I visited the office that buys equipment for the regional police bomb squads. They need a tracked bomb disposal robot with a gripping arm, so that a suspect object can be picked up and carried off while everyone stays behind cover. They want 60 a year, all alike, and their own mechanics will repair them from spares.

What they ask for:

- No wider than 700 mm over everything, for doorways and train aisles. Stowed in the van it may be 1,150 mm long and 700 mm high.
- 91.5 kg at most, so that four officers can lift it.
- It climbs building stairs of 180 mm rise and 280 mm tread, and a single step of 250 mm. On the flat it does 1.5 m/s.
- It holds 25 kg at least 0.9 m ahead of its own foremost point, and takes things from 1.5 m above the floor. The load stays put if the power fails.
- It grips objects up to 250 mm wide.
- Three hours on a charge at a mean draw of 330 W. Their chargers are for 48 V packs.
- IP67, since it is hosed down after use.
- Their lamps and sights have MIL-STD-1913 clamps, and must fit close to the gripper.
- Nothing on the arm may snag in wreckage. Its outer half comes off with one hand tool.
- The operator sees only by video, over radio or a cable. A stop button on the robot ends all movement, but the driving pictures stay on.

This is a premium product: they will pay for reliability before they ask for a discount. We are a machine shop with a small team of fitters. At 60 a year we can pay for a few simple moulds and casting patterns, but not for press tools or die-casting dies.

**Design reasoning**

**What the stairs and the long arm ask**

Stairs of 180 by 280 mm rise at 33 degrees, with 333 mm from nosing to nosing. I expect the machine to weigh about 105 kg. To climb, each track then needs 105 x 9.81 x sin 33° x 0.091 m / 2 = 26 N·m at its axle.

The arm is 534 mm from shoulder to elbow, 557 to the wrist and 310 to the middle of the grip, 1.40 m in all. With 25 kg the payload alone puts 25 x 9.81 x 1.40 = 343 N·m on the shoulder. The arm's own weight brings that to an estimated 470 N·m. This case sizes most of the robot.

**Staying upright**

Two plain tracks with 606 mm between axles can rest on a single nosing. Tracked flippers in front only add 256 mm, and still leave moments with just two nosings, 333 mm apart. Flippers at both ends give 1,117 mm of support, so at least three nosings always bear. I choose four.

They also hold up the arm. At full reach ahead, some 480 N·m tips the robot about its front axle. The rest of the machine resists with about 90 x 9.81 x 0.303 = 268 N·m. Without flippers it falls on its nose. With the front pair on the ground, that pair carries the missing 210 N·m, under its rated 240.

**Two drives on one line of axles**

A motor for each flipper would be more agile. But a flipper gearbox with its encoder takes about 120 mm along the shaft, and a track's gears another 56. Two gearboxes and the gears need almost 300 mm, and the hull is 264 wide inside. So each pair shares one gearbox and a 30 mm cross shaft, which runs through the hollow 50 mm track axles.

Each end of the hull drives one track and one pair of flippers, so both ends use the same parts. A 750 W motor at 3,000 rpm gives 2.4 N·m. Through 14:1 and gears of 44 and 46 teeth that makes 35 N·m before losses, rated at 32, and 1.95 m/s.

A 250 W gearmotor gives the flippers 8.5 N·m, which a 22:1 worm and a 3.1:1 planetary stage raise to 250 N·m after losses, rated at 240, at 20 degrees a second. To lift the robot on all four, each pair needs 52 x 9.81 x 0.256 = 131.

A fall onto a flipper could overload the worm gear, so each flipper has a slip clutch. Six spring packs press its plate between two linings with 12 kN: 2 x 0.35 x 12,000 x 0.0296 = 250 N·m. That is for dry linings; a wet pair needs 0.15 to carry the 210 N·m above, which has to be tested. After a slip, the flipper has to be pushed level with its twin again.

The flipper sprockets are smaller (15 lugs to the main ones' 17) and sit on the same axles. Their belts therefore run 12% slower, and scrub when all six are on the ground.

**Joints that hide their motors**

A gearmotor in line with a joint's axis would stick out sideways by its 160 mm. A worm turns the drive by 90 degrees, so the motor lies inside the arm tube. With a lead angle of 6 degrees and a brake on the motor, the arm also holds without power.

A worm wheel alone would have to carry 520 N·m at 35 mm radius, or 15 kN on bronze teeth. I put a 3.48:1 planetary stage behind it, and the load falls to 4.5 kN. The shoulder then gives 12.5 x 28 x 3.48 x 0.45 x 0.96 = 526 N·m, rated at 520, against the 470 needed. The 45% is the worm's efficiency from handbooks, and has to be measured.

Elbow and wrist use the same housing and gears with gearmotors of lower torque. The elbow is rated 330 N·m, and the payload asks 25 x 9.81 x 0.87 = 213. The wrist is rated 130, and the payload asks 76. The arm's own weight, 127 N·m at the shoulder, adds at most 79 at the elbow and 28 at the wrist. Each output runs in a crossed roller bearing of 60 x 76 mm.

The tubes are 7075, 52 x 2 mm. At 470 N·m they see 470,000 / 3,780 = 124 MPa, far below yield. The cast housing is more critical beside the slit of its tube socket, at an estimated 120 to 140 MPa. That is why its A356 is heat-treated to T6. Its fatigue limit is still under 100 MPa, so the socket's life has to be worked out, and the wall thickened if that is short.

**Turret, roll and grip**

The turret has a 36:1 worm and 120 N·m. On ground tilted by 10 degrees, the loaded arm pulls it round with 470 x sin 10° = 82. Wrist roll has 31 N·m, enough for 25 kg held 100 mm off centre (25 N·m).

One worm between two wheels closes both jaws, which ride on parallel bars and open to 281 mm between their pads. Nearly closed is the weakest place: 114 N·m / 2 / 0.13 m = 440 N a jaw. Lifting 25 kg by friction then needs a coefficient of 0.28, which the rubber pads give and bare aluminium tips may not. The operator can't ensure by video that a heavy load lies on the pads, so the tips too have a face of 2 mm rubber, glued on. Four MIL-STD-1913 rails stand on the wrist box.

**Wires inside, water outside**

Cables on the outside would be simpler, but would snag. They run through the hollow turret and joint shafts as loose, fine-stranded cores, which twist with each joint. The last few centimetres of the gripper camera's lead lie outside, beside the palm, under a sloping hood on the camera's perch. Only the endless wrist roll needs a slip ring.

Most lids close metal to metal over foam that is squeezed from 2 to 1.3 mm. Shafts turn in lip seals, in the arm's joints in quad rings, and the mast in an O-ring. The wheel bearings lie outside all this, so they are sealed types.

The battery holds 48 V x 25 Ah = 1,200 Wh. The stop button opens the motor contactor and takes away the track drives' enable signal, or they could run on their own braking current downhill. Two of the six cameras, those at the wrist, go dark with it.

**Making sixty a year**

The hull is laser-cut and bent 5052 sheet, welded. Its axle seats are bored afterwards, because welding moves them. Most other structure is milled or turned 6061, with 7075 for axles, cross shafts, tubes and jaws.

The joint housing, with its barrel set against the drum, would waste most of a block. At 180 a year it earns a wax mould for investment casting. The belts are chloroprene, moulded round endless aramid bands, with one mould for each size. Worms are case-hardened steel on phosphor bronze wheels, except in the gripper, where both are hardened alloy steel.

Motors, bearings, battery, cameras, radio and track drives are bought.

**Building it and opening it again**

In the open hull, the driven axles and track motors come before the flipper gearboxes and their cross shafts; the idler axles and the boards follow. The main tracks slide on from the side before their outer sprocket discs, and the flippers' tracks follow in the same way. Turret and upper arm are built on the deck, which closes the hull with its battery bay.

The forearm comes off by one clamp screw, one latch and one plug. Ten screws and two plugs free the lid over the battery, which is charged in place.

**Check against the brief**

The changes still asked for below aren't in the model yet, and all of them hold up its release.

- Width: met at nominal sizes, 699 mm. It is 698 mm over the clutch caps, but each cross shaft has 0.5 mm of end play either way, and the front and rear pairs can slide opposite ways. Clutch screws with 6 mm heads would make it 701, so they have button heads of 3.3 mm, sunk in the caps. The parts' tolerances must stay within the last 1 mm.
- Stowed size: met, 990 x 620 mm, or about 1,050 long with the plug on its tail.
- Mass: missed, about 105 kg against 91.5. Four flippers and the steel gears are the price of stairs and reach. Cutting 13.5 kg from the hull alone would leave the front flippers 253 N·m, over their 240; so the forearm must come off for lifting, if the buyer agrees, and a weight list has to find the rest.
- Stairs: the torque is there, 32 N·m against 26; the climb is to be tested. So is the 250 mm step, though the flipper's tip axle can rise to 370 mm.
- Speed: met, 1.95 m/s against 1.5.
- 25 kg at reach: holding it is met ahead with dry clutches, 1.09 m beyond the lowered flippers; raising it there is to be tested, since it hangs on the worm's efficiency. Abeam the robot would tip, and a limit on the shoulder alone would still let the turret swing a load abeam, and the flippers lift under it. So the controller refuses every move that would tip the robot with 25 kg in its jaws, and a tilt sensor on the control board lets it do so on a slope. It can't see a clutch slip, since the flippers' encoders sit on the cross shafts, and with one front flipper off the ground the robot would tip at full reach. So after a slip the pair must be level again before the arm takes a load.
- Height: met, 1.72 m to the middle of the grip with the gripper pointing up. At 1.5 m it has to tilt up by at least 14 degrees; held level it reaches 1.43 m.
- Holding without power: met by brakes and worms. The wrist roll has only its brake, which must hold 25 / (3 x 200) = 0.04 N·m.
- Grip width: met, 273 mm between the jaws' tips.
- Running time: met with a new pack, 1,200 / 330 = 3.6 hours. Three hours take 990 Wh, so it must be replaced before a sixth is lost.
- 48 V and rails: the rails are met, 32 mm behind the palm. The pack charges at 54.6 V and 4 A; the buyer must be asked whether their chargers suit that.
- IP67: to be tested, and hosing too, since IP67 covers no jets.
- No snagging: missed in details. The latch stands out at the elbow, as do the tube clamps' ears and two cameras elsewhere on the arm. They need sloping guards, and it has to be worked out how these leave latch and clamp screws in reach, the cameras their view and the arm room to fold. The strap for transport goes round the arm's two tubes, since a hook for it would stand out by 18 mm.
- One hand tool: met, a hexagon key.
- Video, radio and cable: met. The mast camera pans but cannot tilt.
- Stop: met for tracks, flippers and arm, with the driving pictures on. Missed for the mast, which shares the radio's supply and can still pan. Its pan drive must be fed through the stop button; the wire needs another pole in one of the bay lid's plugs and a way to the mast, and both have to be worked out.
- Repair from spares: not shown. Worms and flipper gearboxes need shims chosen afresh, and a way to part the bonded shoulder and elbow without harming their seals is still to be found.

Three weak spots remain. The worm joints still owe a life test, and the cast tube sockets a fatigue calculation. And the arm can reach the hull and an aerial within its joints' ranges, so only the controller keeps it clear. Its forbidden zones must be worked out and tried before release.

design.py (build123d, millimetres) builds the pieces and their assembly, and ends with product, the parts list, where each made piece names the folder of its shop programs. Its other words: bodies: what moves as one, the first standing still; joins: how the copies of a body hold; joints: a tree, each at 0 in the pose drawn; loops: pins that close a linkage; couples: gears, screws, belts and cables; order: each copy with the way it comes from, and how far; show: about six seconds of the product at work; yearly: how many are made in a year; spec: the ratings, loads, sizes and flows of such a product; drives: what moves each axis; tools: tool points with their payload; harnesses: wires and cables with their ends, holds and runs, cut to length. Part 1 of 5:

FILE: design.py
"""Tracked bomb disposal robot: two main tracks, four flippers, and a six-axis arm with worm drives.

+x is the robot's left, -y is forward, z is up.
"""
import math
from collections import defaultdict
from contextlib import contextmanager
from functools import partial

from build123d import *


UP, DOWN, PX, NX, PY, NY = (0, 0, 1), (0, 0, -1), (1, 0, 0), (-1, 0, 0), (0, 1, 0), (0, -1, 0)
CUT = Mode.SUBTRACT
FIT = 0.05  # play of a spigot or journal
PRESS = 0.02  # interference of a bearing seat, N7
JOURNAL = 0.01  # interference of a bearing journal, k5
SNUG = 0.02  # play of a dowel or ring that locates
HEX_PLAY = 0.08  # of a milled hexagon in a broached one
NIP = 0.3  # a clamp ring stands so far off its housing, and so bears on the bearing, which is up to 0.12 under its width
GASKET_T, GASKET_SEAT, GASKET_IN, GASKET_OUT, GASKET_PLAY = 2, 1.3, 1.2, 2, 0.2
LEAD_IN = 0.5
PITCH = {3: 0.5, 4: 0.7, 5: 0.8, 6: 1, 8: 1.25, 10: 1.5, 12: 1.75}
CLEAR = {3: 3.4, 4: 4.5, 5: 5.5, 6: 6.6, 8: 9}
CLOSE_M8 = 8.1  # for screws that carry a wheel's torque in shear
COUNTERBORE = {3: 6.5, 4: 8, 5: 10, 6: 11, 8: 14}
KEY_W, KEY_H, KEY_L, LONG_KEY_L, KEY_SEAT, KEY_WAY = 8, 7, 20, 36, 4, 3.3  # DIN 6885 A

# Tracks
WHEELBASE, AXLE_Z = 606, 115
AXLE_Y = WHEELBASE / 2
STAR_TEETH, MAIN_CLEATS, FLIPPER_STAR_TEETH, FLIPPER_LUGS, FLIPPER_CLEATS = 17, 53, 15, 28, 23
CLEAT_PITCH = 2 * WHEELBASE / (MAIN_CLEATS - STAR_TEETH)
STAR_PHASE = 90 / STAR_TEETH
SPROCKET_R, TIP_R, BELT_T = 89, 54, 8
CORD = STAR_TEETH * CLEAT_PITCH / math.tau - SPROCKET_R  # depth of the cords in the belt
CORD_T, CORD_COVER, CORD_PIN = 1.2, 3, 3
FLIPPER_R = round(FLIPPER_STAR_TEETH * CLEAT_PITCH / math.tau - CORD, 1)
MAIN_X, MAIN_W, FLIPPER_X, FLIPPER_W = 187, 74, 282, 68
CLEAT_L, CLEAT_H, STUD_H, BLOCK_L, BLOCK_H, SIPE_W, SIPE_H = 15, 13, 5, 18, 14, 2, 11
LUG_W, LUG_H, LUG_ROOT, LUG_TIP = 32, 12, 13, 7
STAR_T, DISC_W, DISC_WEB, DISC_RIM, DISC_RING = 10, 29, 5, 4.5, 31
LIP_T, LUG_PLAY = 3, 1.5  # the discs' lips guide the lugs
SPROCKET_HUB = STAR_T / 2 + DISC_WEB
ROLLER_D, ROLLER_W, ROLLER_DISH, LUG_GROOVE = 68, 66, 5, 36
ROAD_WHEEL_Y, SUPPORT_Y = (-132, 0, 132), 168
ROAD_WHEEL_Z, SUPPORT_Z = (AXLE_Z + way * (SPROCKET_R - ROLLER_D / 2) for way in (-1, 1))
FRAME_T, SKIRT_X, SKIRT_T = 10, 216, 5
FRAME_SCREWS = [(y, 104) for y in (-105, -60, 60, 105)]
SKIRT_SCREWS = [(-15, 139), (15, 139)]
TENSIONER_SCREWS, TENSIONER_TRAVEL, JACK_IN, JACK_EAR, JACK_L, FRAME_LEDGE = (-44, -58), 36, 23, (-48, -36), 55, 118

# Hull
HULL_X, HULL_Y, BELLY_Z, RIM_Z, BILGE = 140, 378, 50, 166, 34
SIDE_T, PAN_T, PAN_BEND, DECK_T = 8, 4, 6, 6
INSIDE_X, FLOOR_Z, DECK_Z = HULL_X - SIDE_T, BELLY_Z + PAN_T, RIM_Z + DECK_T
DECK_SCREW_X, DECK_SCREW_Y, DECK_NOTCH, DECK_PEAK = HULL_X - SIDE_T / 2, (-368, -145, -50, 50, 145, 240, 368), 2, 6
ARM_SCREW_Y, DECK_RELIEF = (-353, -338, -268, -254, -240), 2  # beside the turret's bolts, on the deck's whole thickness
NOSE_Z, NOSE_T, SONAR_X, SONAR_EARS, SONAR_SLOT, CAMERA_EARS, CAMERA_HOLE = 123, 5, 88, 32, (50.5, 23.5), 38, 22.5
BAY_X, BAY_FRONT, BAY_WALL, BAY_H, LID_T = 131, -20, 8, 45, 5
BAY_POCKET, BAY_POCKET_H = 5.5, 33  # inside the bay's walls
BAY_TOP = DECK_Z + BAY_H
LID_Z = BAY_TOP + LID_T
LID_SCREW_Y, LID_SCREW_X = (5, 185, 365), (-84, 84)
STOP_X, BUTTON_X, PARKING_X, PANEL_Z = -95, 0, 95, 192
BATTERY_SIZE, BATTERY_Y, BATTERY_EARS, BATTERY_DROP = (220, 254, 51), 150, (98, 138), 8  # two layers of 3 x 11 places for 21700 cells
COVER_SCREWS = [(-95, -44), (95, -44)]
DECK_BUNG, VENT_Z = (57, -92), 200  # under the front cover
DECK_WAY_D, GROMMET_BORE, GROMMET_D, GROMMET_LIP = 24, 20, 27, 1.5  # under the turret, where the arm's wires twist
COVER_STEP, COVER_WALL, BULGE_D, BULGE_DROP, BULGE_BLEND = -132, 2.5, 56, 7, 5
RADIO_W, RADIO_L, RADIO_H, RADIO_Y, RADIO_WALL, RADIO_END, RADIO_FLOOR, RADIO_LID = 196, 280, 71, 173, 3, 9.5, 3, 6
RADIO_FEET = [(x, y) for x in (-78, 78) for y in (-100, 100)]
RADIO_SIDE_SCREWS, RADIO_END_SCREWS, RADIO_NOTCH = [(x, y) for x in (-93, 93) for y in (-105, 0, 105)], [(x, y) for x in (-58, 58) for y in (-135, 135)], 3
RADIO_LID_SCREWS = RADIO_SIDE_SCREWS + RADIO_END_SCREWS
RADIO_PORT, RADIO_SLOT, MODULE_Y, MODULE_EARS, MODULE_SOCKETS = (0, 112), (94, 24), (32, -62), 66, (-42, -14, 14, 42, 28)
HANDLE_X, HANDLE_Z, TETHER_X, TETHER_Z, RADIO_TOE = 44, 53, 74, 34, 14
AERIALS, WHIP, WHIP_FOOT, WHIP_SCREWS = [(-113, 284), (-45, 351)], (109, 285), 2, [(5, -12), (5, 12)]
MAST, MAST_D, MAST_WALL, MAST_PCD, MAST_FOOT_H, MAST_BUSH_D, MAST_BUSH_L, PAN_DRIVE_H = (60, 347), 20, 1.5, 40, 34, 23, 10, 20
HEAD_W, HEAD_L, HEAD_H, HEAD_Z, HEAD_SHIFT, HEAD_BASE, HEAD_R, LENS_Z = 60, 136, 70, 526, 6, 8, 9, 34
HEAD_SCREWS = [(x, y) for x in (-19, 19) for y in (-59, 59)]
ZOOM_SCREWS = [(0, -42), (0, 22)]
MAST_HEEL = BAY_TOP - PAN_DRIVE_H + 2  # the mast turns in its foot, and ends in a drive under the lid
MAST_L = HEAD_Z - HEAD_BASE - MAST_HEEL

# Axles and track drives, from the middle outward
AXLE_D, AXLE_BORE, AXLE_END, DRIVEN_START, IDLER_START = 50, 32, 306, 77, 99
HOUSING_D, HOUSING_IN, HOUSING_OUT, HOUSING_FLANGE, HOUSING_PCD = 90, 112, 172, 6, 101
OUTER_BEARING, LOCKNUT_T, SPOT_FACE = 146, 11, 0.5
GEAR_X, GEAR_W, GEAR_MODULE, GEAR_TEETH, PINION_TEETH, PINION_HUB_L = 90, 12, 2, 46, 44, 16
GEAR_CENTRES = GEAR_MODULE * (GEAR_TEETH + PINION_TEETH) / 2
BRACKET_X, BRACKET_T, BRACKET_W, BRACKET_FEET, TRACK_MOTOR_PCD = 76, 12, 86, (-34, 0, 34, 68, 102), 90
BRACKET_TOE, TOE_ROOT_H, TOE_TIP_H = 109, 33, 20
SERVO_Y, SERVO_Z, SERVO_EARS, SERVO_SOCKETS = 82, 108, 62, (58, (-25, -9, 7, 25))
SHAFT_D, SHAFT_SQUARE, GEARBOX_X, GEARBOX_FEET = 30, 22, -45, [(u, w) for u in (-27, 28) for w in (-22, 15)]
GEARBOX_PCD, GEARBOX_BORE, GEARBOX_FACE, GEARBOX_TOP, SHAFT_ENCODER_PCD, BUSH_SEAT = 70, 62, 29, 39, 57, 34 - 2 * PRESS
CARRIER_HUB_D, HUB_BUSH_D, FOOT_SHIM, FOOT_DOWEL = 45, 50, 0.5, 6
ENCODER_LAND, COVER_BUSH_END, COVER_BUSH_L = GEARBOX_FACE + 1, GEARBOX_FACE + 0.5, 10
SEAT_Z, BRACKET_DOWELS, GEARBOX_DOWELS = FLOOR_Z - 1, (-17, 17), [(-27, -11), (28, -11)]  # the seats in the floor are milled after welding

# Flippers
FLIPPER_L, PLATE_X, PLATE_T, PLATE_HUB_R, PLATE_TIP_R = 255.5, 319, 26, 75, 54
FLIPPER_DROOP, FLIPPER_TAPER = 7.8, math.asin((FLIPPER_R - TIP_R) / FLIPPER_L)
HUB_X, HUB_L, HUB_D, HUB_PCD, TIP_PCD, PLATE_RECESS, CAP_T = 308, 25, 66, 42, 34, 6, 10
# Each plate is gripped between two linings by six packs of disc springs, 12 kN in all: it slips at 250 N m, so a fall puts no more than 6 kN on the worm
HUB_SHOULDER, HUB_NECK, LINING_T, SPRING_D, SPRING_H, CAP_FLOOR = 19, 52, 1.5, 12.5, 2.2, 2.8
CAP_X = PLATE_X + PLATE_T - PLATE_RECESS
TIP_DISH, TIP_FLANGE, PLATE_POCKET, PLATE_BLEND = 13, 8, 9.5, 3
TIP_THROW, TIP_SCREW_SEAT = 2.5, 8
PLATE_L = FLIPPER_L + TIP_THROW
GUIDE_ALONG, SUPPORT_ALONG, SUPPORT_W, SUPPORT_L, SUPPORT_TOP, SUPPORT_CHEEK, SUPPORT_SCREWS = 120, 138, 22, 74, 39, 9, (5, 14, 23, 32)
CLIP_D, CLIP_AT, CLIP_DEPTH, CLIP_H, CLIP_BEND = 4, 5.5, 9, 9, 6
CLIP_SPAN = SUPPORT_L - SUPPORT_CHEEK
GUIDE_ACROSS = (FLIPPER_R - ROLLER_D / 2 - GUIDE_ALONG * math.sin(FLIPPER_TAPER)) / math.cos(FLIPPER_TAPER)

WORM_MODULE, WORM_PD, WORM_D, WORM_WRAP, WORM_SHOULDER, WORM_END, WORM_HEX, BACKLASH = 2.5, 24, 31.5, 15, 19, 42, 10, 0.14
WORM_COLLAR, WORM_SOCKET = 25, 13
WORM_ADDENDUM, WORM_DEDENDUM, WORM_PLAY, WORM_RELIEF = 0.9, 1.25, 0.02, 0.03  # in modules
JOINT_TEETH, TURRET_TEETH, FLIPPER_TEETH, WHEEL_W, FLIPPER_WHEEL_W, TURRET_ADDENDUM = 28, 36, 22, 16, 18, 1.7
JOINT_CENTRES, TURRET_CENTRES, FLIPPER_CENTRES = ((WORM_PD + WORM_MODULE * z) / 2 for z in (JOINT_TEETH, TURRET_TEETH, FLIPPER_TEETH))
THRUST_FACE, WORM_MOUTH, MOTOR_FACE, MOTOR_PCD, MOTOR_TAIL_PCD, MOTOR_PILOT = 28, 48, 54, 20, 20, 13
GEARHEAD_D, MOTOR_L, GLAND_R, GLAND_L = 42, 80, 23, 14  # the motor's length is with its brake
GEARHEAD_L = {"Shoulder": 80, "Elbow": 80, "Flipper": 80, "Wrist": 70, "Turret": 70}
ADAPTER_END, SHIM_T, DOG_AT, DOG_D, DOG_DEPTH, DOG_SCREW_L, DOG_SLOT = 38, 1, 42, 5.5, 3.5, 12, 9
TAIL_D, CABLE_BORE = 22, 14

# Behind the worm, flippers, shoulder, elbow and wrist have a planetary stage: the wheel turns the sun, the ring stands, and the carrier is the output.
# It gives 3.48 : 1 in the arm, where five planets share the shoulder's 520 N m at 2.1 kN a mesh, and 3.1 : 1 at the flippers
PLANET_MODULE, PLANET_TEETH, PLANET_W, PLANET_PIN, PLANET_BUSH_D = 1.25, 17, 15, 10, 12
PLANET_BACKLASH, SIDE_PLAY, RING_ADDENDUM, RING_GAP = 0.06, 0.2, 0.85, -90  # the ring's teeth are stubbed, in modules; one of its gaps lies over the worm
JOINT_SUN, JOINT_PLANETS, FLIPPER_SUN, FLIPPER_PLANETS = 23, 5, 31, 4
PLANET_PLATE_T, SUN_JOURNAL, SUN_BORE, SUN_BUSH_L, WAY_TUBE_D, WAY_TUBE_BORE, WAY_TUBE_END = 3, 16, 18, 15, 15, 12, 38
PLANET_PLATE_Z = WHEEL_W / 2 + SIDE_PLAY
PLANET_Z = PLANET_PLATE_Z + PLANET_PLATE_T + SIDE_PLAY
CARRIER_Z = PLANET_Z + PLANET_W + SIDE_PLAY
RING_D, RING_SEAT, RING_LUGS, RING_LUG_D, RING_RELIEF = 80, 11.5, 6, 6, 3
GEARBOX_ROOM, GEARBOX_RING_D, GEARBOX_RING_Z, GEARBOX_RING_END, GEARBOX_PILOT = FLIPPER_WHEEL_W / 2 + SIDE_PLAY, 90, -19, -36.5, 86
GEARBOX_EAR_PCD, GEARBOX_EAR_ANGLES, GEARBOX_EAR_D, PLANET_COVER_T = 102, (45, 135, 250, 290), 12, 4
HOLLOW_SUN_BORE, HOLLOW_SUN_JOURNAL, HOLLOW_SUN_BUSH_D, HOLLOW_SUN_BUSH_L = 31, 35, 39, 10
FLIPPER_CARRIER_Z, FLIPPER_CARRIER_D, FLIPPER_CARRIER_T, FLIPPER_CARRIER_END = GEARBOX_RING_Z - PLANET_W - 2 * SIDE_PLAY, 76, 12, -81
LONG_KEY_AT = GEARBOX_X - FLIPPER_CARRIER_END - LONG_KEY_L / 2

# Arm
TURRET_Y, TURRET_TOP, TURRET_X, TURRET_FRONT, TURRET_BACK, TURRET_FOOT = -325, 241, 93, -52, 87, 109
TURRET_WORM_Z, TURRET_BEARING_Z, TURRET_PCD, TURRET_RING_PCD, TURRET_ROOM, TURRET_FLAT = 203, 220, 36, 99, 110, -49
TURRET_DOWELS, COLLAR_D, SKIRT_H, SKIRT_SLOPE, SKIRT_FLARE = [(-100, 12), (100, 12)], 65, 20, 12, 4
TURRET_BOLTS, TURRET_BOLT_Z = [(x, y) for x in (-102, 102) for y in (-40, 64)], 178
SHOULDER_Z, POST_X, POST_Y, POST_R, POST_FOOT = 323, 25, 21, 24, 242
UPPER_ARM, UPPER_ARM_RISE, FOREARM, FOREARM_RISE, WRIST_DIP = 534, 16, 555, 15, 5.3
DRUM_D, DRUM_BACK, DRUM_MOUTH, DRUM_FLOOR, DRUM_ROOM, COVER_PCD, COVER_T = 92, -40, 32, -34, 76, 86, 2.5
ROLLER_RING_Z, ROLLER_RING_BORE, ROLLER_RING_D, ROLLER_RING_W, JOINT_SEAL_D, CLAMP_RING_BORE, CLAMP_RING_PCD = 27.5, 60, 76, 8, 65, 42, 52
OUTPUT_FACE, STUB_HEX, STUB_L, LOCK_AT, LOCK_SEAT = 39, 30, 16, 49.5, 20
SHOULDER_STUB_L, STUB_PCD, STUB_WASHER_T = 32, 24, 3
READ_HEAD_Z, READ_HEAD_SCREWS, TAIL_END, TAIL_BUSH_L, TAIL_SLOT = -17, [(-7, 27), (7, 27)], -25, 10, 235
TUBE_D, TUBE_WALL, TUBE_DROP, TUBE_SIDE, SOCKET_D, SOCKET_END = 52, 2, 45.5, -2, 60, 92
TUBE_L = UPPER_ARM - 2 * WORM_MOUTH
CABLE_WAY, CABLE_WAY_D, BUNG_AT = (-32.9, -18.8), 8, 30  # past the gearhead
TUBE_PIN_D, TUBE_PIN_AT, TUBE_NOTCH, SLEEVE_L, SLEEVE_PROUD = 4, 5, 10, 16, 0.5
CLAMP_W, CLAMP_WALL, CLAMP_EAR, CLAMP_REACH, CLAMP_SCREW, CLAMP_SEAT, CLAMP_SLIT, SLIT_L = 20, 3, 16, 44, 37, 7, 2, 36
KNUCKLE_D, KNUCKLE_Z, KNUCKLE_ARM, KNUCKLE_BORE, KNUCKLE_SEAT, KNUCKLE_END = 46, 58, 37, 28, 55, 92
FOREARM_TUBE_L = FOREARM - WORM_MOUTH - KNUCKLE_SEAT
CATCH_W, LATCH_AT, LATCH_R, LATCH_H, LATCH_SCREWS = 8, 53, 34.5, 7, [(0, -5), (0, 5)]
LOOP_WIRE, LOOP_EYE, EAR_TURN = 2.5, (9, 5.5), 20
NECK_L, CAMERA_TILT = 16, 21

# Wrist and gripper: z runs forward from the pitch axis
BOX_W, BOX_H, BOX_BACK, BOX_FRONT, BOX_WALL, BOX_PLATE = 92, 130, -140, 80, 5, 6
BOX_SCREWS = [(x, y) for x in (-40, 40) for y in (-59, 59)]
BOX_NOSE, BOX_NOSE_D, TOOL_SCREWS = 97, 72, [(x, z) for x in (-37, 37) for z in (-120, -60, 20)]
WRIST_HUB_PCD, ROLL_Y, WRIST_CAMERA_Y = 58, 14, -32
RAIL_L, RAIL_H, RAIL_AT, RAIL_SCREWS, TOP_RAILS, SIDE_RAILS = 160, 12, -13, (-70, 0, 70), (-28, 28), (-40, 40)
ROLL_MODULE, ROLL_TEETH, ROLL_PINION, ROLL_GEAR_Z, ROLL_GEAR_PCD = 1.25, 60, 20, 39, 43
ROLL_CENTRES = ROLL_MODULE * (ROLL_TEETH + ROLL_PINION) / 2
ROLL_BEARINGS, ROLL_MOTOR_Z, SMALL_MOTOR_L, SMALL_MOTOR_PCD = (51, 72), 25, 88, 26
BRIDGE_T, BRIDGE_X, BRIDGE_FOOT, BRIDGE_SCREWS, BRIDGE_DOWELS = 12, 28, -17, [(-22, -10), (22, -10)], [(-22, 2), (22, 2)]  # about the pinion's axis
BRIDGE_H, PINION_Z, PINION_W, NEEDLE_BORE, NEEDLE_D, NEEDLE_L = ROLL_BEARINGS[0] - ROLL_MOTOR_Z, 13, 11, 12, 16, 10
GRIP_MOTOR_Z, CAMERA_WAY, SLIP_RING_PCD = 93, 21.5, 33
PALM_BACK, PALM_FRONT, PALM_H, PALM_SCREW_X, PALM_PILOT, NOSE_L = 99, 165, 39.6, 22, 17, 13
NOSE_SCREWS = [(x, y) for x in (-14.5, 14.5) for y in (-14.5, 14.5)]
NOSE_BORE = 30
GRIP_MODULE, GRIP_WORM_PD, GRIP_WORM_D, GRIP_WRAP, GRIP_TEETH, GRIP_WHEEL_W, GRIP_POCKET, GRIP_BEARING = 1.5, 15, 20, 9, 25, 16, 21, 112
INNER_PIVOT, PIVOT_STEP = ((GRIP_WORM_PD + GRIP_MODULE * GRIP_TEETH) / 2, 145), (38, -23)
OUTER_PIVOT = (INNER_PIVOT[0] + PIVOT_STEP[0], INNER_PIVOT[1] + PIVOT_STEP[1])
BAR_L, BAR_W, BAR_T, BAR_GAP, BAR_SPREAD, PIN_D, PIN_END, GRIP_HEX, GRIP_BUSH_D = 130, 16, 5, 40, 45, 11, 9, 12, 17
ROLL_ANGLE, GUARD_SCREW = 2, 54
JAW_L, JAW_W, JAW_FACE, JAW_BACK, PAD_L, OPENING = 154, 66, 3, 9, 17, 281
PADS = [(y, z) for y in (-25, 25) for z in (50, 73, 96, 119)] + [(y, z) for y in (-10, 10) for z in (18, 62, 90, 118)]
JAW_TIP_W, JAW_TIP_L, JAW_TIP_H, JAW_TIP_SEAT, JAW_TIP_FACE = 34, 24, 21, 15, 2  # the height is with the rubber face
TIP_SCREWS = [(y, JAW_L + 1 - JAW_TIP_L / 2) for y in (-10, 10)]
PERCH_W, PERCH_NECK, PERCH_SCREWS, GRIP_CAMERA = 34, 25, [(-12.5, 117), (12.5, 117)], (42, 142)

# Boards
BOARD_T, BOARD_CORNER, DRIVER_SIZE, DRIVER_HOLES = 1.6, 2, (100, 40), [(-24, 0), (24, 0)]
DRIVER_PLUGS = [(-45.34, -10.6, 2.35), (45.34, 0, 12.85), (-45.34, 9, 3.85)]  # Micro-Fit 3.0 headers of 8, 22 and 10 ways: between their pegs, and half their span
MAIN_BOARD_SIZE, MAIN_BOARD_HOLES = (100, 90), [(x, y) for x in (-45, 45) for y in (-40, 40)]
LEAD_PLACES, LEAD_PITCH, LEAD_HOLE = [(12, -33, 0), (40, -8, 90)], 14, 4.6  # the battery's and the contactor's leads are soldered in
MAIN_BOARD_AT, HULL_DRIVER_AT, WRIST_DRIVER_AT, STANDOFF_L, CONTACTOR_EARS = (-72, 40), (-102, 185), (-32, -50), 10, 26
SLED_BOARD = (-TUBE_SIDE, -3, 92)  # from the motor's tail: on the tube's axis, and under it
SLED_BEAM = (14, 8)


# ---------------------------------------------------------------- Features

def polar(r, angle):
    return r * math.cos(math.radians(angle)), r * math.sin(math.radians(angle))


def bolt_circle(pcd, count, start=0, centre=(0, 0)):
    return [tuple(c + v for c, v in zip(centre, polar(pcd / 2, start + 360 * k / count))) for k in range(count)]


def both(x, y=0):
    return [(-x, y), (x, y)]


def corners(x, y):
    return both(x, -y) + both(x, y)


def mirrored(half):
    """A whole outline from its right half."""
    return half + [(-p[0], *p[1:]) for p in reversed(half) if p[0]]


def on(way, level, points=((0, 0),)):
    """Places on the face at `level` that looks along `way`; each point gives the two other coordinates."""
    k = [abs(v) for v in way].index(1)
    return [Plane((*p[:k], level, *p[k:2]), x_dir=PY if k == 0 else PX, z_dir=way).location for p in points]


def outline(points):
    """A polygon; a third number rounds that corner."""
    with BuildSketch() as sketch:
        flat = [p[:2] for p in points]
        turn = sum(a[0] * b[1] - a[1] * b[0] for a, b in zip(flat, flat[1:] + flat[:1]))
        Polygon(*(flat if turn > 0 else flat[::-1]), align=None)
        for x, y, r in (p for p in points if len(p) > 2):
            fillet(sketch.vertices().sort_by_distance((x, y, 0))[0], r)
    return sketch.sketch


def panel(w, h, r=0, at=((0, 0),), bevel=0):
    with BuildSketch() as sketch:
        with Locations(*at):
            RectangleRounded(w, h, r) if r else Rectangle(w, h)
        if bevel:
            chamfer(sketch.vertices(), bevel)
    return sketch.sketch


def discs(d, at=((0, 0),)):
    with BuildSketch() as sketch:
        with Locations(*at):
            Circle(d / 2)
    return sketch.sketch


def slots(length, width, at=((0, 0),), angle=0):
    with BuildSketch() as sketch:
        with Locations(*at):
            SlotOverall(length, width, rotation=angle)
    return sketch.sketch


def hexagon(flats, corner=30):
    return outline(bolt_circle(flats / math.cos(math.pi / 6), 6, corner))


def pear(big, small, length):
    """Two circles, `length` apart along x, and their tangents."""
    a = math.degrees(math.acos((big - small) / length))
    (x0, y0), (x1, y1) = polar(big, a), polar(small, a)
    with BuildSketch() as sketch:
        with BuildLine():
            ThreePointArc((x0, y0), (-big, 0), (x0, -y0))
            Line((x0, -y0), (length + x1, -y1))
            ThreePointArc((length + x1, -y1), (length + small, 0), (length + x1, y1))
            Line((length + x1, y1), (x0, y0))
        make_face()
    return sketch.sketch


def rim_band(room, play=0):
    """A gasket along the edge of a room; with play, its groove."""
    with BuildSketch() as sketch:
        add(offset(room, GASKET_OUT + play, mode=Mode.PRIVATE))
        add(offset(room, -GASKET_IN - play, mode=Mode.PRIVATE), mode=CUT)
    return sketch.sketch


def pad(sketch, start, end, along="z", mode=Mode.ADD):
    """Extrudes a sketch, drawn in the two other coordinates, from start to end."""
    plane = {"x": Plane.YZ.offset(start), "y": Plane.XZ.offset(-end), "z": Plane.XY.offset(start)}[along]
    extrude(plane * sketch, end - start, dir=plane.z_dir, mode=mode)


def pocket(sketch, start, end, along="z"):
    pad(sketch, start, end, along, CUT)


def turned(outside, inside=None, edge=LEAD_IN, at=(Location(),), mode=Mode.ADD):
    """Revolves steps (diameter, from, to) about z; two diameters give a cone. Outer corners are chamfered by `edge`."""
    def side(steps):
        return [Vector((d[k] if isinstance(d, tuple) else d) / 2, z) for d, *ends in steps for k, z in enumerate(ends)]
    ring = side(outside) + side(inside or [(0, outside[0][1], outside[-1][2])])[::-1]
    ring = [p for p, q in zip(ring, ring[1:] + ring[:1]) if (p - q).length > 1e-6]
    points = []
    for a, p, b in zip(ring[-1:] + ring[:-1], ring, ring[1:] + ring[:1]):
        come, go = (p - a).normalized(), (b - p).normalized()
        broken = edge and p.X and come.cross(go).Z > 0.999 and min((p - a).length, (b - p).length) > 2.5 * edge
        points += [p - come * edge, p + go * edge] if broken else [p]
    section = Plane.XZ * outline([(p.X, p.Y) for p in points])
    solid = revolve(section, Axis.Z, mode=Mode.PRIVATE)
    with Locations(*at):
        add(solid, mode=mode)


def drill_point(d, depth):
    return (0, d), -depth - d / 2 / math.tan(math.radians(59)), -depth


def holes(d, depth, places, pointed=False):
    turned([drill_point(d, depth)] * pointed + [(d, -depth, 0)], edge=0, at=places, mode=CUT)


def seats(d, depth, places, lead=LEAD_IN):
    """Bores with a lead-in."""
    turned([(d, -depth, -lead), ((d, d + 2 * lead), -lead, 0)], edge=0, at=places, mode=CUT)


def tapped(m, depth, places):
    """Blind threads, drilled two pitches deeper."""
    core, drilled = round(m - PITCH[m] + 0.01, 1), depth + 2 * PITCH[m]
    turned([drill_point(core, drilled), (core, -drilled, -depth), (m, -depth, 0)], edge=0, at=places, mode=CUT)


def dowel_holes(d, depth, places):
    """Blind and reamed, drilled 1 deeper."""
    drilled = round(d - 0.1, 1)
    turned([drill_point(drilled, depth + 1), (drilled, -depth - 1, -depth), (d, -depth, 0)], edge=0, at=places, mode=CUT)


def countersunk(m, depth, places):
    head = 2.24 * m  # ISO 10642
    sink = (head - CLEAR[m]) / 2
    turned([(CLEAR[m], -depth, -sink), ((CLEAR[m], head), -sink, 0)], edge=0, at=places, mode=CUT)


def counterbored(m, depth, above, places):
    """Clearance holes under the seats of cap screws, and room for the heads over them."""
    turned([(CLEAR[m], -depth, 0), (COUNTERBORE[m], 0, above)], edge=0, at=places, mode=CUT)


def gasket(room):
    with BuildPart() as foam:
        pad(rim_band(room), 0, GASKET_T)
    return foam.part


def gasket_groove(room, start):
    pocket(rim_band(room, GASKET_PLAY), start, start + GASKET_SEAT)


def o_ring_groove(bore, cord, middle):  # in a spigot: the cord is squeezed 22%
    ends = middle - 0.675 * cord, middle + 0.675 * cord
    turned([(bore + 1, *ends)], [(round(bore - 1.55 * cord, 1), *ends)], edge=0, mode=CUT)


def keyway(bore, start, end):
    pocket(panel(bore / 2 + KEY_WAY, KEY_W + FIT, at=[((bore / 2 + KEY_WAY) / 2, 0)]), start, end)


def key_seats(d, stations, side=1, length=KEY_L):
    pocket(slots(length, KEY_W, [(0, z) for z in stations], 90), *sorted((side * (d / 2 - KEY_SEAT), side * d)), "x")


def bevel_rim(part, size, end=-1):
    chamfer(part.faces().filter_by(Plane.XY).sort_by(Axis.Z)[end].outer_wire().edges(), size)


def lead_angle(module, worm_pd):
    return math.degrees(math.atan(module / worm_pd))


def half_tooth(module, teeth, r, backlash=0):
    """The angle from the middle of a 20 degree involute tooth to its flank, at radius r."""
    pitch, pressure = module * teeth / 2, math.radians(20)
    roll = math.acos(min(pitch * math.cos(pressure) / r, 1))
    return math.degrees((math.pi * module / 2 - backlash) / (2 * pitch) + math.tan(pressure) - pressure - math.tan(roll) + roll)


def gear_teeth(module, teeth, start, end, helix=0, addendum=None):
    """An involute gear, with a tooth on +x half way up."""
    pitch = module * teeth / 2
    root, tip = pitch - 1.25 * module, pitch + (addendum or module)
    twist = math.degrees((end - start) * math.tan(math.radians(helix)) / pitch)
    radii = [root, *(pitch + k * module / 2 for k in (-1, 0, 1)), tip] if helix else [root, pitch, tip]
    flank = Edge.make_spline if helix else lambda points: Edge.make_three_point_arc(*points)
    edges = []
    for k in range(teeth):
        a = 360 * k / teeth - twist / 2
        rise, fall = ([Vector(polar(r, a + way * half_tooth(module, teeth, r, BACKLASH))) for r in radii] for way in (-1, 1))
        edges += [flank(rise), Edge.make_line(rise[-1], fall[-1]), flank(fall[::-1]),
                  Edge.make_line(fall[0], polar(root, a + 360 / teeth - half_tooth(module, teeth, root, BACKLASH)))]
    profile = Face(Wire(edges))
    if helix:
        add(Solid.extrude_linear_with_rotation(Pos(0, 0, start) * profile, (0, 0, start), (0, 0, end - start), twist))
    else:
        pad(profile, start, end)


def ring_teeth(sun):
    return sun + 2 * PLANET_TEETH


def planet_pins(sun, count):
    return bolt_circle(PLANET_MODULE * (sun + PLANET_TEETH), count, 180 / count)


def stage_teeth(teeth, below=1.25, above=1, backlash=PLANET_BACKLASH):
    """The outline of a gear of the planetary stages, with a tooth on +x; it reaches so many modules below and above its pitch circle."""
    pitch = PLANET_MODULE * teeth / 2
    root, tip = pitch - below * PLANET_MODULE, pitch + above * PLANET_MODULE
    base = max(root, pitch * math.cos(math.radians(20)))

    def point(r, k, way):
        return Vector(polar(r, 360 * k / teeth + way * half_tooth(PLANET_MODULE, teeth, r, backlash)))
    edges = []
    for k in range(teeth):
        edges += [Edge.make_three_point_arc(*(point(r, k, way) for r in (base, pitch, tip))) for way in (-1, 1)]
        edges += [Edge.make_line(point(root, k, way), point(base, k, way)) for way in (-1, 1) if base > root]
        edges += [Edge.make_three_point_arc(point(tip, k, -1), polar(tip, 360 * k / teeth), point(tip, k, 1)),
                  Edge.make_three_point_arc(point(root, k, 1), polar(root, 360 * (k + 0.5) / teeth), point(root, k + 1, -1))]
    face = Face(Wire(edges))
    return face if face.normal_at().Z > 0 else -face


def ring_bore(sun):
    return PLANET_MODULE * (ring_teeth(sun) - 2 * RING_ADDENDUM)


def ring_gaps(sun):
    return Rot(0, 0, RING_GAP) * stage_teeth(ring_teeth(sun), RING_ADDENDUM, 1.25, -PLANET_BACKLASH)


def sun_spline(sun):
    return stage_teeth(sun, 0.5, 1.1, 0)


def rounded_in(sketch, r):
    """Inside corners as a cutter leaves them."""
    return offset(offset(sketch, r, mode=Mode.PRIVATE), -r, mode=Mode.PRIVATE)


def worm_flank(module, pd, teeth, turn, side):
    """Points (radius, z) on one flank of an hourglass worm's groove, from the root outward, `turn` degrees from its throat.

    The groove is the wheel's tooth with play, swung about the wheel's axis; where it would lean over, it is relieved to a slope of 1 in 5.
    Toward the worm's ends it widens a little, so that a tooth runs in gently.
    """
    pitch, points = module * teeth / 2, []
    relief = module * (WORM_PLAY + WORM_RELIEF * min(abs(polar(pitch, turn / teeth)[1]) / (6 * module), 1.1) ** 4)
    for r in (pitch + k * module for k in (1.1, 0.5, 0, -0.6, -1.2)):
        x, z = polar(r, turn / teeth + side * half_tooth(module, teeth, r, -2 * relief))
        x = pitch + pd / 2 - x
        points.append((x, side * max([side * z] + [side * z0 + (x - x0) / 5 for x0, z0 in points[-1:]])))
    return points


def worm_root(module, pd, teeth, turn):
    """The deepest point (radius, z) of the groove's round root."""
    x, z = polar(module * (teeth / 2 + WORM_DEDENDUM), turn / teeth)
    return (module * teeth + pd) / 2 - x, z


def worm_turns(module, teeth, wrap):
    """Half turns each way from the throat, until the groove has run out."""
    return math.ceil(teeth / math.pi * math.asin((wrap + module) / (module * teeth / 2 + module)) + 0.5)


def worm_waist(module, pd, teeth):
    """Hollows a worm to follow its wheel."""
    revolve(Plane.XZ * discs(module * (teeth - 2 * WORM_ADDENDUM), [((pd + module * teeth) / 2, 0)]), Axis.Z, mode=CUT)


def worm_thread(module, pd, teeth, wrap):
    """Cuts a right-hand single-start groove about z = 0."""
    def section(turn):
        low, high = ([Vector(*polar(r, turn), z) for r, z in worm_flank(module, pd, teeth, turn, side)] for side in (-1, 1))
        r, z = worm_root(module, pd, teeth, turn)
        return Face(Wire([Edge.make_spline(low), Edge.make_line(low[-1], high[-1]), Edge.make_spline(high[::-1]), Edge.make_spline([high[0], Vector(*polar(r, turn), z), low[0]])]))
    halves = worm_turns(module, teeth, wrap)
    for k in range(-halves, halves):
        loft([section(180 * k + step) for step in range(0, 181, 20)], mode=CUT)


def worm_bore(place, wall):
    """H7 seats for an NKXR15 bearing and for the other one's carrier, M36 x 1.5 for the motor adapter, and M8 for its lock screw, from `wall` off the axis."""
    turned([(23.5, -WORM_END - 1, -WORM_END - 0.3), (24, -WORM_END - 0.3, -THRUST_FACE), (32, -THRUST_FACE, 34), (34.5, 34, 37), (36, 37, WORM_MOUTH)],
           edge=0, at=[place], mode=CUT)
    holes(8, wall - 12, [place * on(NY, -wall, [(0, DOG_AT)])[0]])


def worm_place(centres):
    """The worm lies under its wheel, with its motor toward +x."""
    return Plane((0, -centres, 0), x_dir=PY, z_dir=PX).location


# ---------------------------------------------------------------- Hull

def hull_profile(inset=0, bend=()):
    slant = BILGE + inset * math.tan(math.pi / 8)
    return mirrored([(HULL_Y - slant, BELLY_Z + inset, *bend), (HULL_Y - inset, BELLY_Z + slant, *bend), (HULL_Y - inset, RIM_Z)])


def both_ends(points):
    """The front of the hull is its rear, turned half round."""
    return points + [(-x, -y) for x, y in points]


def shifted(points, by):
    return [(x + by[0], y + by[1]) for x, y in points]


BRACKET_SCREWS, BRACKET_PINS = ([(BRACKET_X + BRACKET_T / 2, AXLE_Y - GEAR_CENTRES + y) for y in places] for places in (BRACKET_FEET, BRACKET_DOWELS))
GEARBOX_SCREWS, GEARBOX_PINS = ([(GEARBOX_X - w, AXLE_Y - u) for u, w in places] for places in (GEARBOX_FEET, GEARBOX_DOWELS))
FLOOR_STANDOFFS = both_ends(shifted(MAIN_BOARD_HOLES, MAIN_BOARD_AT) + shifted([p[::-1] for p in DRIVER_HOLES], HULL_DRIVER_AT))
SERVO_SCREWS = shifted(both(SERVO_EARS), (SERVO_Y, SERVO_Z))
DECK_SCREWS, ARM_SCREWS = ([p for y in row for p in both(DECK_SCREW_X, y)] for row in (DECK_SCREW_Y, ARM_SCREW_Y))
RIM_THREADS = sorted({way * y for y in DECK_SCREW_Y + ARM_SCREW_Y for way in (-1, 1)})  # one side serves left and right
LID_SCREWS = [p for y in LID_SCREW_Y for p in both(BAY_X - BAY_WALL / 2, y)] + [(x, y) for x in LID_SCREW_X for y in (BAY_FRONT + BAY_WALL / 2, HULL_Y - BAY_WALL / 2)]
BAY_L, BAY_Y = HULL_Y - BAY_FRONT, (HULL_Y + BAY_FRONT) / 2

def make_hull_side():
    frame_screws = FRAME_SCREWS + [p for z in TENSIONER_SCREWS for p in both(SUPPORT_Y, SUPPORT_Z + z)]
    with BuildPart() as side:
        pad(outline(hull_profile()), 0, SIDE_T)
        for axle in both(AXLE_Y, AXLE_Z):
            holes(HOUSING_PCD + 13, SPOT_FACE, on(UP, SIDE_T, [axle]))
            seats(HOUSING_D, SIDE_T - SPOT_FACE, on(UP, SIDE_T - SPOT_FACE, [axle]))
            holes(5, SIDE_T, on(UP, SIDE_T, bolt_circle(HOUSING_PCD, 6, 0, axle)))
        for start, end in ((-240, -176), (-160, -113), (-97, -68), (-52, 10), (176, 240)):  # lightening
            pocket(panel(end - start, 86, 7, [((start + end) / 2, 105)]), 0, SIDE_T - 3)
        holes(6, SIDE_T, on(UP, SIDE_T, frame_screws))
        holes(4, SIDE_T, on(UP, SIDE_T, SERVO_SCREWS))
        tapped(4, 11, on(PY, RIM_Z, [(y, SIDE_T / 2) for y in RIM_THREADS]))
    return side.part


def floor_seats():
    back, front, low, high = gearbox_foot()
    gearbox = panel(high - low + 8, front - back + 8, 11, [(GEARBOX_X - (low + high) / 2, AXLE_Y - (back + front) / 2)])
    rear = gearbox + panel(24, BRACKET_W / 2 + BRACKET_TOE + 12, 11, shifted([BRACKET_SCREWS[1]], (0, (BRACKET_TOE - BRACKET_W / 2) / 2)))
    return rear + Rot(0, 0, 180) * rear


def make_belly_pan():
    with BuildPart() as pan:
        pad(outline(hull_profile(0, [PAN_BEND + PAN_T])), -INSIDE_X, INSIDE_X, "x")
        pocket(outline(hull_profile(PAN_T, [PAN_BEND])), -INSIDE_X, INSIDE_X, "x")
        rim = pan.edges().filter_by(Axis.X).group_by(Axis.Z)[-1].sort_by(Axis.Y)
        chamfer([rim[0], rim[-1]], 0.5)
        holes(CLEAR[5], PAN_T, on(DOWN, BELLY_Z, both_ends(BRACKET_SCREWS + GEARBOX_SCREWS + [(0, CONTACTOR_EARS)])))
        holes(4.2, PAN_T, on(DOWN, BELLY_Z, FLOOR_STANDOFFS))
        pocket(floor_seats(), SEAT_Z, FLOOR_Z + 2)
        holes(4 - PRESS, PAN_T, on(DOWN, BELLY_Z, both_ends(BRACKET_PINS)))
        holes(FOOT_DOWEL - PRESS, PAN_T, on(DOWN, BELLY_Z, both_ends(GEARBOX_PINS)))
        holes(CAMERA_HOLE, PAN_T, on(NY, -HULL_Y, [(0, NOSE_Z)]) + on(PY, HULL_Y, [(0, NOSE_Z)]))
        holes(CLEAR[3], PAN_T, on(NY, -HULL_Y, both(CAMERA_EARS, NOSE_Z)))
        countersunk(3, PAN_T, on(PY, HULL_Y, both(CAMERA_EARS, NOSE_Z)))
        pocket(slots(*SONAR_SLOT, both(SONAR_X, NOSE_Z)), -HULL_Y, PAN_T - HULL_Y, "y")
        countersunk(3, PAN_T, on(NY, -HULL_Y, both(SONAR_X - SONAR_EARS, NOSE_Z) + both(SONAR_X + SONAR_EARS, NOSE_Z)))
    return pan.part


def make_nose_panel():
    with BuildPart() as nose:
        pad(outline(mirrored([(44, -26), (52, -30), (131, -30, 6), (131, 30, 6), (52, 30), (44, 26)])), 0, NOSE_T)
        bevel_rim(nose, 2)
        pocket(slots(*SONAR_SLOT, both(SONAR_X)), 0, NOSE_T)
        holes(CAMERA_HOLE, NOSE_T, on(UP, NOSE_T))
        chamfer([edge for opening in nose.faces().sort_by(Axis.Z)[-1].inner_wires() for edge in opening.edges()], 3)
        holes(CLEAR[3], NOSE_T, on(UP, NOSE_T, both(CAMERA_EARS)))
    return nose.part


def hull_room():
    return panel(2 * INSIDE_X, 2 * (HULL_Y - PAN_T))


def make_deck_gasket():
    return gasket(hull_room())


def turret_room(play=0):
    with BuildSketch() as room:
        Circle(TURRET_ROOM / 2 - play)
        add(panel(TURRET_ROOM, 20, at=[(0, TURRET_FLAT + play - 10)]), mode=CUT)
        fillet(room.vertices().group_by(Axis.Y)[0], 12)
    return room.sketch


def make_turret_gasket():
    return gasket(turret_room())


def make_deck():
    with BuildPart() as deck:
        pad(panel(2 * HULL_X, 2 * HULL_Y + DECK_PEAK, at=[(0, -DECK_PEAK / 2)]), -DECK_T, 0)
        bevel_rim(deck, 1.5)
        bevel_rim(deck, 0.5, 0)
        pocket(slots(24, 8, [(x + math.copysign(8, x), y) for x, y in DECK_SCREWS]), -DECK_NOTCH, 0)
        holes(CLEAR[4], DECK_T, on(UP, 0, DECK_SCREWS + ARM_SCREWS))
        for length, y in ((56, AXLE_Y), (38, SUPPORT_Y + 1)):  # clear of the axles' flanges and the tensioners
            pocket(panel(8 + 2 * DECK_RELIEF, length, 3.5, corners(HULL_X + 4, y)), -DECK_T, 0)
        holes(CLEAR[8], DECK_T, on(UP, 0, shifted(TURRET_BOLTS, (0, TURRET_Y))))
        holes(DECK_WAY_D, DECK_T, on(UP, 0, [(0, TURRET_Y)]))
        holes(20, DECK_T, on(UP, 0, [DECK_BUNG]))
        gasket_groove(hull_room(), -DECK_T)
        gasket_groove(Pos(0, TURRET_Y) * turret_room(), -GASKET_SEAT)
        holes(6 - PRESS, DECK_T, on(UP, 0, shifted(TURRET_DOWELS, (0, TURRET_Y))))
        pocket(panel(145, 165, 12, [(-35, -135)]) + panel(40, 165, 12, [(105, -135)]) + panel(230, 60, 12, [(0, 332)]), -DECK_T, -2.5)  # lightening and cable way
        pocket(panel(BATTERY_SIZE[0] + 2, BATTERY_SIZE[1] + 2, 4, [(0, BATTERY_Y)]) + panel(160, 60, 12, [(0, 24)]), -DECK_T, 0)
        holes(5, DECK_T, on(UP, 0, shifted(corners(*BATTERY_EARS), (0, BATTERY_Y))))
        holes(4, DECK_T, on(UP, 0, COVER_SCREWS))
        holes(3, DECK_T, on(UP, 0, shifted(READ_HEAD_SCREWS, (0, TURRET_Y))))
    return deck.part


def make_bay_side():
    with BuildPart() as wall:
        pad(panel(BAY_WALL, BAY_H), -BAY_L / 2, BAY_L / 2, "x")
        tapped(4, 10, on(UP, BAY_H / 2, [at for y in LID_SCREW_Y for at in both(y - BAY_Y)]))  # one wall serves left and right
        pocket(panel(154, BAY_POCKET_H, 6.5, both(90)), BAY_WALL / 2 - BAY_POCKET, BAY_WALL / 2, "y")
    return wall.part


def bay_end():
    pad(panel(BAY_WALL, BAY_H), BAY_WALL - BAY_X, BAY_X - BAY_WALL, "x")
    tapped(4, 10, on(UP, BAY_H / 2, [(x, 0) for x in LID_SCREW_X]))


def make_bay_front():
    with BuildPart() as wall:
        bay_end()
        holes(8, BAY_WALL, on(NY, -BAY_WALL / 2, [(0, VENT_Z - DECK_Z - BAY_H / 2)]))
        pocket(panel(68, BAY_POCKET_H, 6.5, both(44)) + panel(26, BAY_POCKET_H, 6.5, both(103)), BAY_WALL / 2 - BAY_POCKET, BAY_WALL / 2, "y")
    return wall.part


def make_bay_rear():
    with BuildPart() as wall:
        bay_end()
        for d, x in ((22.5, STOP_X), (19.5, BUTTON_X), (16.5, PARKING_X)):  # IEC 60947-5-1 hole for the stop button
            holes(d, BAY_WALL, on(PY, BAY_WALL / 2, [(x, PANEL_Z - DECK_Z - BAY_H / 2)]))
    return wall.part


def bay_room():
    return panel(2 * (BAY_X - BAY_WALL), BAY_L - 2 * BAY_WALL, at=[(0, BAY_Y)])


def make_bay_gasket():
    return gasket(bay_room())


def make_bay_lid():
    with BuildPart() as lid:
        pad(panel(2 * BAY_X + 4, BAY_L + 6, at=[(0, BAY_Y + 3)], bevel=2), -LID_T, 0)
        for face in (0, -1):
            bevel_rim(lid, 0.5, face)
        holes(CLEAR[4], LID_T, on(UP, 0, LID_SCREWS + bolt_circle(MAST_PCD, 3, -90, MAST)))
        holes(10, LID_T, on(UP, 0, AERIALS + [WHIP]))
        holes(4, LID_T, on(UP, 0, shifted(RADIO_FEET, (0, RADIO_Y))))
        holes(3, LID_T, on(UP, 0, shifted(WHIP_SCREWS, WHIP)))
        holes(MAST_D + 2, LID_T, on(UP, 0, [MAST]))
        gasket_groove(bay_room(), -LID_T)
        pocket(panel(134, 2 * RADIO_PORT[1] + RADIO_SLOT[1], 12, [(0, RADIO_Y)]), -LID_T, 0)  # cable way and lightening, under the radio box
        pocket(panel(32, 260, 7, both(102, 130)), -LID_T, -2.5)  # lightening
    return lid.part


def skirt_section(foot):
    """The sloping foot of the turret's housing and of the cover behind it."""
    return outline(mirrored([(TURRET_FOOT, foot), (TURRET_FOOT, foot + SKIRT_H - SKIRT_SLOPE), (TURRET_FOOT - SKIRT_SLOPE, foot + SKIRT_H)]))


COVER_FRONT, COVER_H = TURRET_Y + TURRET_BACK + 0.3, LID_Z - DECK_Z


def make_front_cover():
    step, back, wells = COVER_STEP, BAY_FRONT - 0.3, shifted(COVER_SCREWS, (0, 24))

    def plan(inset):
        return outline(mirrored([(TURRET_X - inset, COVER_FRONT - 30), (TURRET_X - inset, step - 8 + inset / 2, 9), (TURRET_X + 8 - inset / 2, step + inset, 9), (BAY_X - 12 - inset / 2, step + inset),
                                 (BAY_X - inset, step + 12 + inset / 2), (BAY_X - inset, BAY_FRONT + 30)]))
    with BuildPart() as skirt:  # it ends where the cutter turns
        pad(skirt_section(0), COVER_FRONT, step, "y")
        pad(rounded_in(panel(2 * TURRET_X, 120, at=[(0, step - 72)]) + panel(2 * HULL_X, 100, at=[(0, step - 72)]), 5.5), 0, SKIRT_H, mode=Mode.INTERSECT)
    with BuildPart() as cover:
        pad(plan(0), 0, COVER_H)
        bevel_rim(cover, 2)
        with BuildSketch(mode=Mode.PRIVATE) as bulge:
            add(discs(BULGE_D, [(TURRET_CENTRES, COVER_H - BULGE_DROP)]))
            add(panel(BULGE_D + 10, COVER_H, at=[(TURRET_CENTRES, COVER_H / 2)]))
            fillet(bulge.vertices().filter_by_position(Axis.X, TURRET_CENTRES - BULGE_D / 2, TURRET_CENTRES + BULGE_D / 2), BULGE_BLEND)
        pad(bulge.sketch, COVER_FRONT, step - 8, "y")
        add(skirt.part)
        with BuildSketch(mode=Mode.PRIVATE) as room:
            add(plan(COVER_WALL))
            add(slots(60 + 2 * COVER_WALL, 12 + 2 * COVER_WALL, wells, 90), mode=CUT)
            offset(amount=-8.5)
            offset(amount=8.5)
        pocket(room.sketch, 0, COVER_H - COVER_WALL)
        for width, top, start in ((GEARHEAD_D + 2, 6, COVER_FRONT - 10), (28, 14, COVER_FRONT + COVER_WALL)):  # the turret's motor lies in the bulge
            pocket(panel(width, step - 8 - COVER_WALL - start, 8.5, [(TURRET_CENTRES, (step - 8 - COVER_WALL + start) / 2)]), 0, COVER_H + top)
        pocket(slots(60, 12, wells, 90), 4, COVER_H)
        pad(panel(2 * HULL_X, 4 * COVER_H), COVER_FRONT, back, "y", Mode.INTERSECT)
        holes(CLEAR[4], 4, on(DOWN, 0, COVER_SCREWS))
    return cover.part


def radio_room():
    with BuildSketch() as room:
        add(panel(RADIO_W - 2 * RADIO_WALL, RADIO_L - 2 * RADIO_WALL))
        add(discs(10, RADIO_SIDE_SCREWS), mode=CUT)
        add(panel(90, 2 * RADIO_END, at=corners(RADIO_W / 2, RADIO_L / 2)), mode=CUT)
        offset(amount=-10.5)
        offset(amount=10.5)
    return room.sketch


def make_radio_gasket():
    return gasket(radio_room())


def make_radio_box():
    with BuildPart() as box:
        pad(panel(RADIO_W, RADIO_L, 2), 0, RADIO_H)
        pad(panel(50, 16, 2, [(-66, -RADIO_L / 2)]), 0, RADIO_TOE)
        pocket(radio_room(), RADIO_FLOOR, RADIO_H)
        tapped(3, 8, on(UP, RADIO_H, RADIO_LID_SCREWS))
        holes(CLEAR[4], RADIO_FLOOR, on(DOWN, 0, RADIO_FEET))
        holes(3, RADIO_FLOOR, on(DOWN, 0, [p for y in MODULE_Y for p in both(MODULE_EARS, y)]))
        pocket(slots(*RADIO_SLOT, [RADIO_PORT]), 0, RADIO_FLOOR)
        for way, y in ((NY, -RADIO_L / 2), (PY, RADIO_L / 2)):
            holes(CLEAR[4], RADIO_WALL, on(way, y, both(HANDLE_X - 4, HANDLE_Z)))
            holes(16, 12, on(way, y, [(-way[1] * TETHER_X, TETHER_Z)]))
        gasket_groove(radio_room(), 0)
    return box.part


def make_radio_lid():
    with BuildPart() as lid:
        pad(panel(RADIO_W + 4, RADIO_L + 4, bevel=3), 0, RADIO_LID)
        bevel_rim(lid, 2)
        bevel_rim(lid, 0.5, 0)
        pocket(slots(20, 6.5, [(x + math.copysign(6.75, x), y) for x, y in RADIO_SIDE_SCREWS]) + slots(20, 6.5, [(x, y + math.copysign(6.75, y)) for x, y in RADIO_END_SCREWS], 90),
               RADIO_LID - RADIO_NOTCH, RADIO_LID)
        holes(CLEAR[3], RADIO_LID, on(UP, RADIO_LID, RADIO_LID_SCREWS))
        pocket(panel(RADIO_W - 28, RADIO_L - 34, 10), 0, RADIO_LID - 2.5)  # lightening
        gasket_groove(radio_room(), 0)
    return lid.part


def make_aerial_foot():
    with BuildPart() as foot:
        pad(panel(26, 34, 2, [(3, 0)]), 0, WHIP_FOOT)
        holes(10.5, WHIP_FOOT, on(DOWN, 0))
        holes(CLEAR[3], WHIP_FOOT, on(DOWN, 0, WHIP_SCREWS))
    return foot.part


def make_mast_foot():
    with BuildPart() as foot:
        gland = MAST_FOOT_H - MAST_BUSH_L - 2.5
        turned([(50, 0, 5), (29, 5, MAST_FOOT_H)], [(MAST_D + 0.5, 0, gland), (MAST_BUSH_D - PRESS, gland, MAST_FOOT_H)])
        holes(CLEAR[4], 5, on(UP, 5, bolt_circle(MAST_PCD, 3, -90)))
    return foot.part


def make_mast():
    with BuildPart() as mast:
        turned([(MAST_D, 0, MAST_L)], [(MAST_D - 2 * MAST_WALL, 0, MAST_L)], edge=0)
    return mast.part


def make_camera_base():
    with BuildPart() as base:
        pad(panel(HEAD_W - 8, HEAD_L - 8, 3), -HEAD_BASE, 0)
        turned([(MAST_D - 2 * MAST_WALL - 0.25, -HEAD_BASE - 20, -1)], at=[Pos(0, -HEAD_SHIFT)])
        holes(12.5, HEAD_BASE + 20, on(UP, 0, [(0, -HEAD_SHIFT)]))
        holes(CLEAR[3], HEAD_BASE, on(UP, 0, HEAD_SCREWS + ZOOM_SCREWS))
    return base.part


def make_camera_housing():
    with BuildPart() as housing:
        pad(outline(mirrored([(HEAD_W / 2, 0), (HEAD_W / 2, HEAD_H, HEAD_R)])), -HEAD_L / 2, HEAD_L / 2, "y")
        chamfer([edge for edge in housing.edges().filter_by(Plane.XZ) if edge.center().Z > 1], 4)
        bevel_rim(housing, 4, 0)
        pocket(panel(HEAD_W - 10, HEAD_L - 24, 8.5), 0, HEAD_H - 4)
        holes(38, 21, on(NY, -HEAD_L / 2, [(0, LENS_Z)]))
        holes(44, 3, on(NY, -HEAD_L / 2, [(0, LENS_Z)]))
        tapped(3, 9, on(DOWN, 0, HEAD_SCREWS))
    return housing.part


# ---------------------------------------------------------------- Running gear

def belt_stations(big, small, length, count, first, depth=CORD):
    """Even places on the inside of a belt round two wheels, `length` apart along x, from angle `first` on the big one; each looks outward along its x."""
    big, small = big + depth, small + depth
    a = math.acos((big - small) / length)
    run = length * math.sin(a)
    legs = [(big * (math.tau - 2 * a), 0, big, a, True), (run, 0, big, -a, False), (small * 2 * a, length, small, -a, True), (run, length, small, a, False)]
    whole, stations = sum(leg[0] for leg in legs), []
    for k in range(count):
        s = (big * (math.radians(first) - a) + whole * k / count) % whole
        for size, x, r, start, curved in legs:
            if 0 <= s < size:
                stations.append(Pos(x, 0) * Rot(0, 0, math.degrees(start + curved * s / r)) * Pos(r - depth, 0 if curved else s))
            s -= size
    return stations


MAIN_BELT, FLIPPER_BELT = (SPROCKET_R, SPROCKET_R, WHEELBASE), (FLIPPER_R, TIP_R, FLIPPER_L)
MAIN_STATIONS = belt_stations(*MAIN_BELT, MAIN_CLEATS, 180 + STAR_PHASE)
LUG_STATIONS = belt_stations(*FLIPPER_BELT, FLIPPER_LUGS, STAR_PHASE + FLIPPER_DROOP + 360 / FLIPPER_STAR_TEETH * (FLIPPER_STAR_TEETH // 2))
BLOCK_STATIONS = belt_stations(*FLIPPER_BELT, FLIPPER_CLEATS, 176, BELT_T)


def cord_band(path, width):  # wound to its length on a mandrel, 0 to 0.3% over
    big, small, length = path
    inner, outer = (pear(big + depth, small + depth, length) for depth in (CORD - CORD_T / 2, CORD + CORD_T / 2))
    with BuildPart() as band:
        pad(outer - inner, CORD_COVER - width / 2, width / 2 - CORD_COVER)
    return band.part


def belt(path, width, cleat, cleats, lugs):
    big, small, length = path
    with BuildPart() as lug:
        pad(outline([(-LUG_H, -LUG_TIP / 2), (1, -LUG_ROOT / 2), (1, LUG_ROOT / 2), (-LUG_H, LUG_TIP / 2)]), -LUG_W / 2, LUG_W / 2)
    with BuildPart() as track:
        pad(pear(big + BELT_T, small + BELT_T, length), -width / 2, width / 2)
        pocket(pear(*path), -width / 2, width / 2)
        with Locations(*cleats):
            add(cleat)
        with Locations(*lugs):
            add(lug.part)
        add(cord_band(path, width), mode=CUT)
        for way in (UP, DOWN):  # left by the pins that hold the cords in the mould
            holes(CORD_PIN, CORD_COVER, on(way, way[2] * width / 2, [tuple((at * Pos(CORD, 0)).position)[:2] for at in lugs[::3]]))
    return track.part


def cleat_section(length, height):
    return outline([(BELT_T - 1, -length / 2 - 0.5), (BELT_T + height, -length / 2), (BELT_T + height, length / 2), (BELT_T - 1, length / 2 + 0.5)])


def make_main_track():
    with BuildPart() as cleat:
        pad(cleat_section(CLEAT_L, CLEAT_H), -MAIN_W / 2, MAIN_W / 2)
        for k in (-3, -1, 1, 3):
            foot = Plane.YZ.offset(BELT_T + CLEAT_H) * panel(CLEAT_L, MAIN_W / 4, at=[(0, k * MAIN_W / 8)])
            top = Plane.YZ.offset(BELT_T + CLEAT_H + STUD_H) * panel(4, 5, at=[(0, k * MAIN_W / 8)])
            loft([foot, top], ruled=True)
    return belt(MAIN_BELT, MAIN_W, cleat.part, MAIN_STATIONS, MAIN_STATIONS)


def make_flipper_track():
    with BuildPart() as cleat:
        pad(cleat_section(BLOCK_L, BLOCK_H), -FLIPPER_W / 2, FLIPPER_W / 2)
        pocket(panel(2 * BLOCK_L, SIPE_W, at=[(0, k * FLIPPER_W / 4) for k in (-1, 0, 1)]), BELT_T + BLOCK_H - SIPE_H, BELT_T + BLOCK_H, "x")
    return belt(FLIPPER_BELT, FLIPPER_W, cleat.part, BLOCK_STATIONS, LUG_STATIONS)
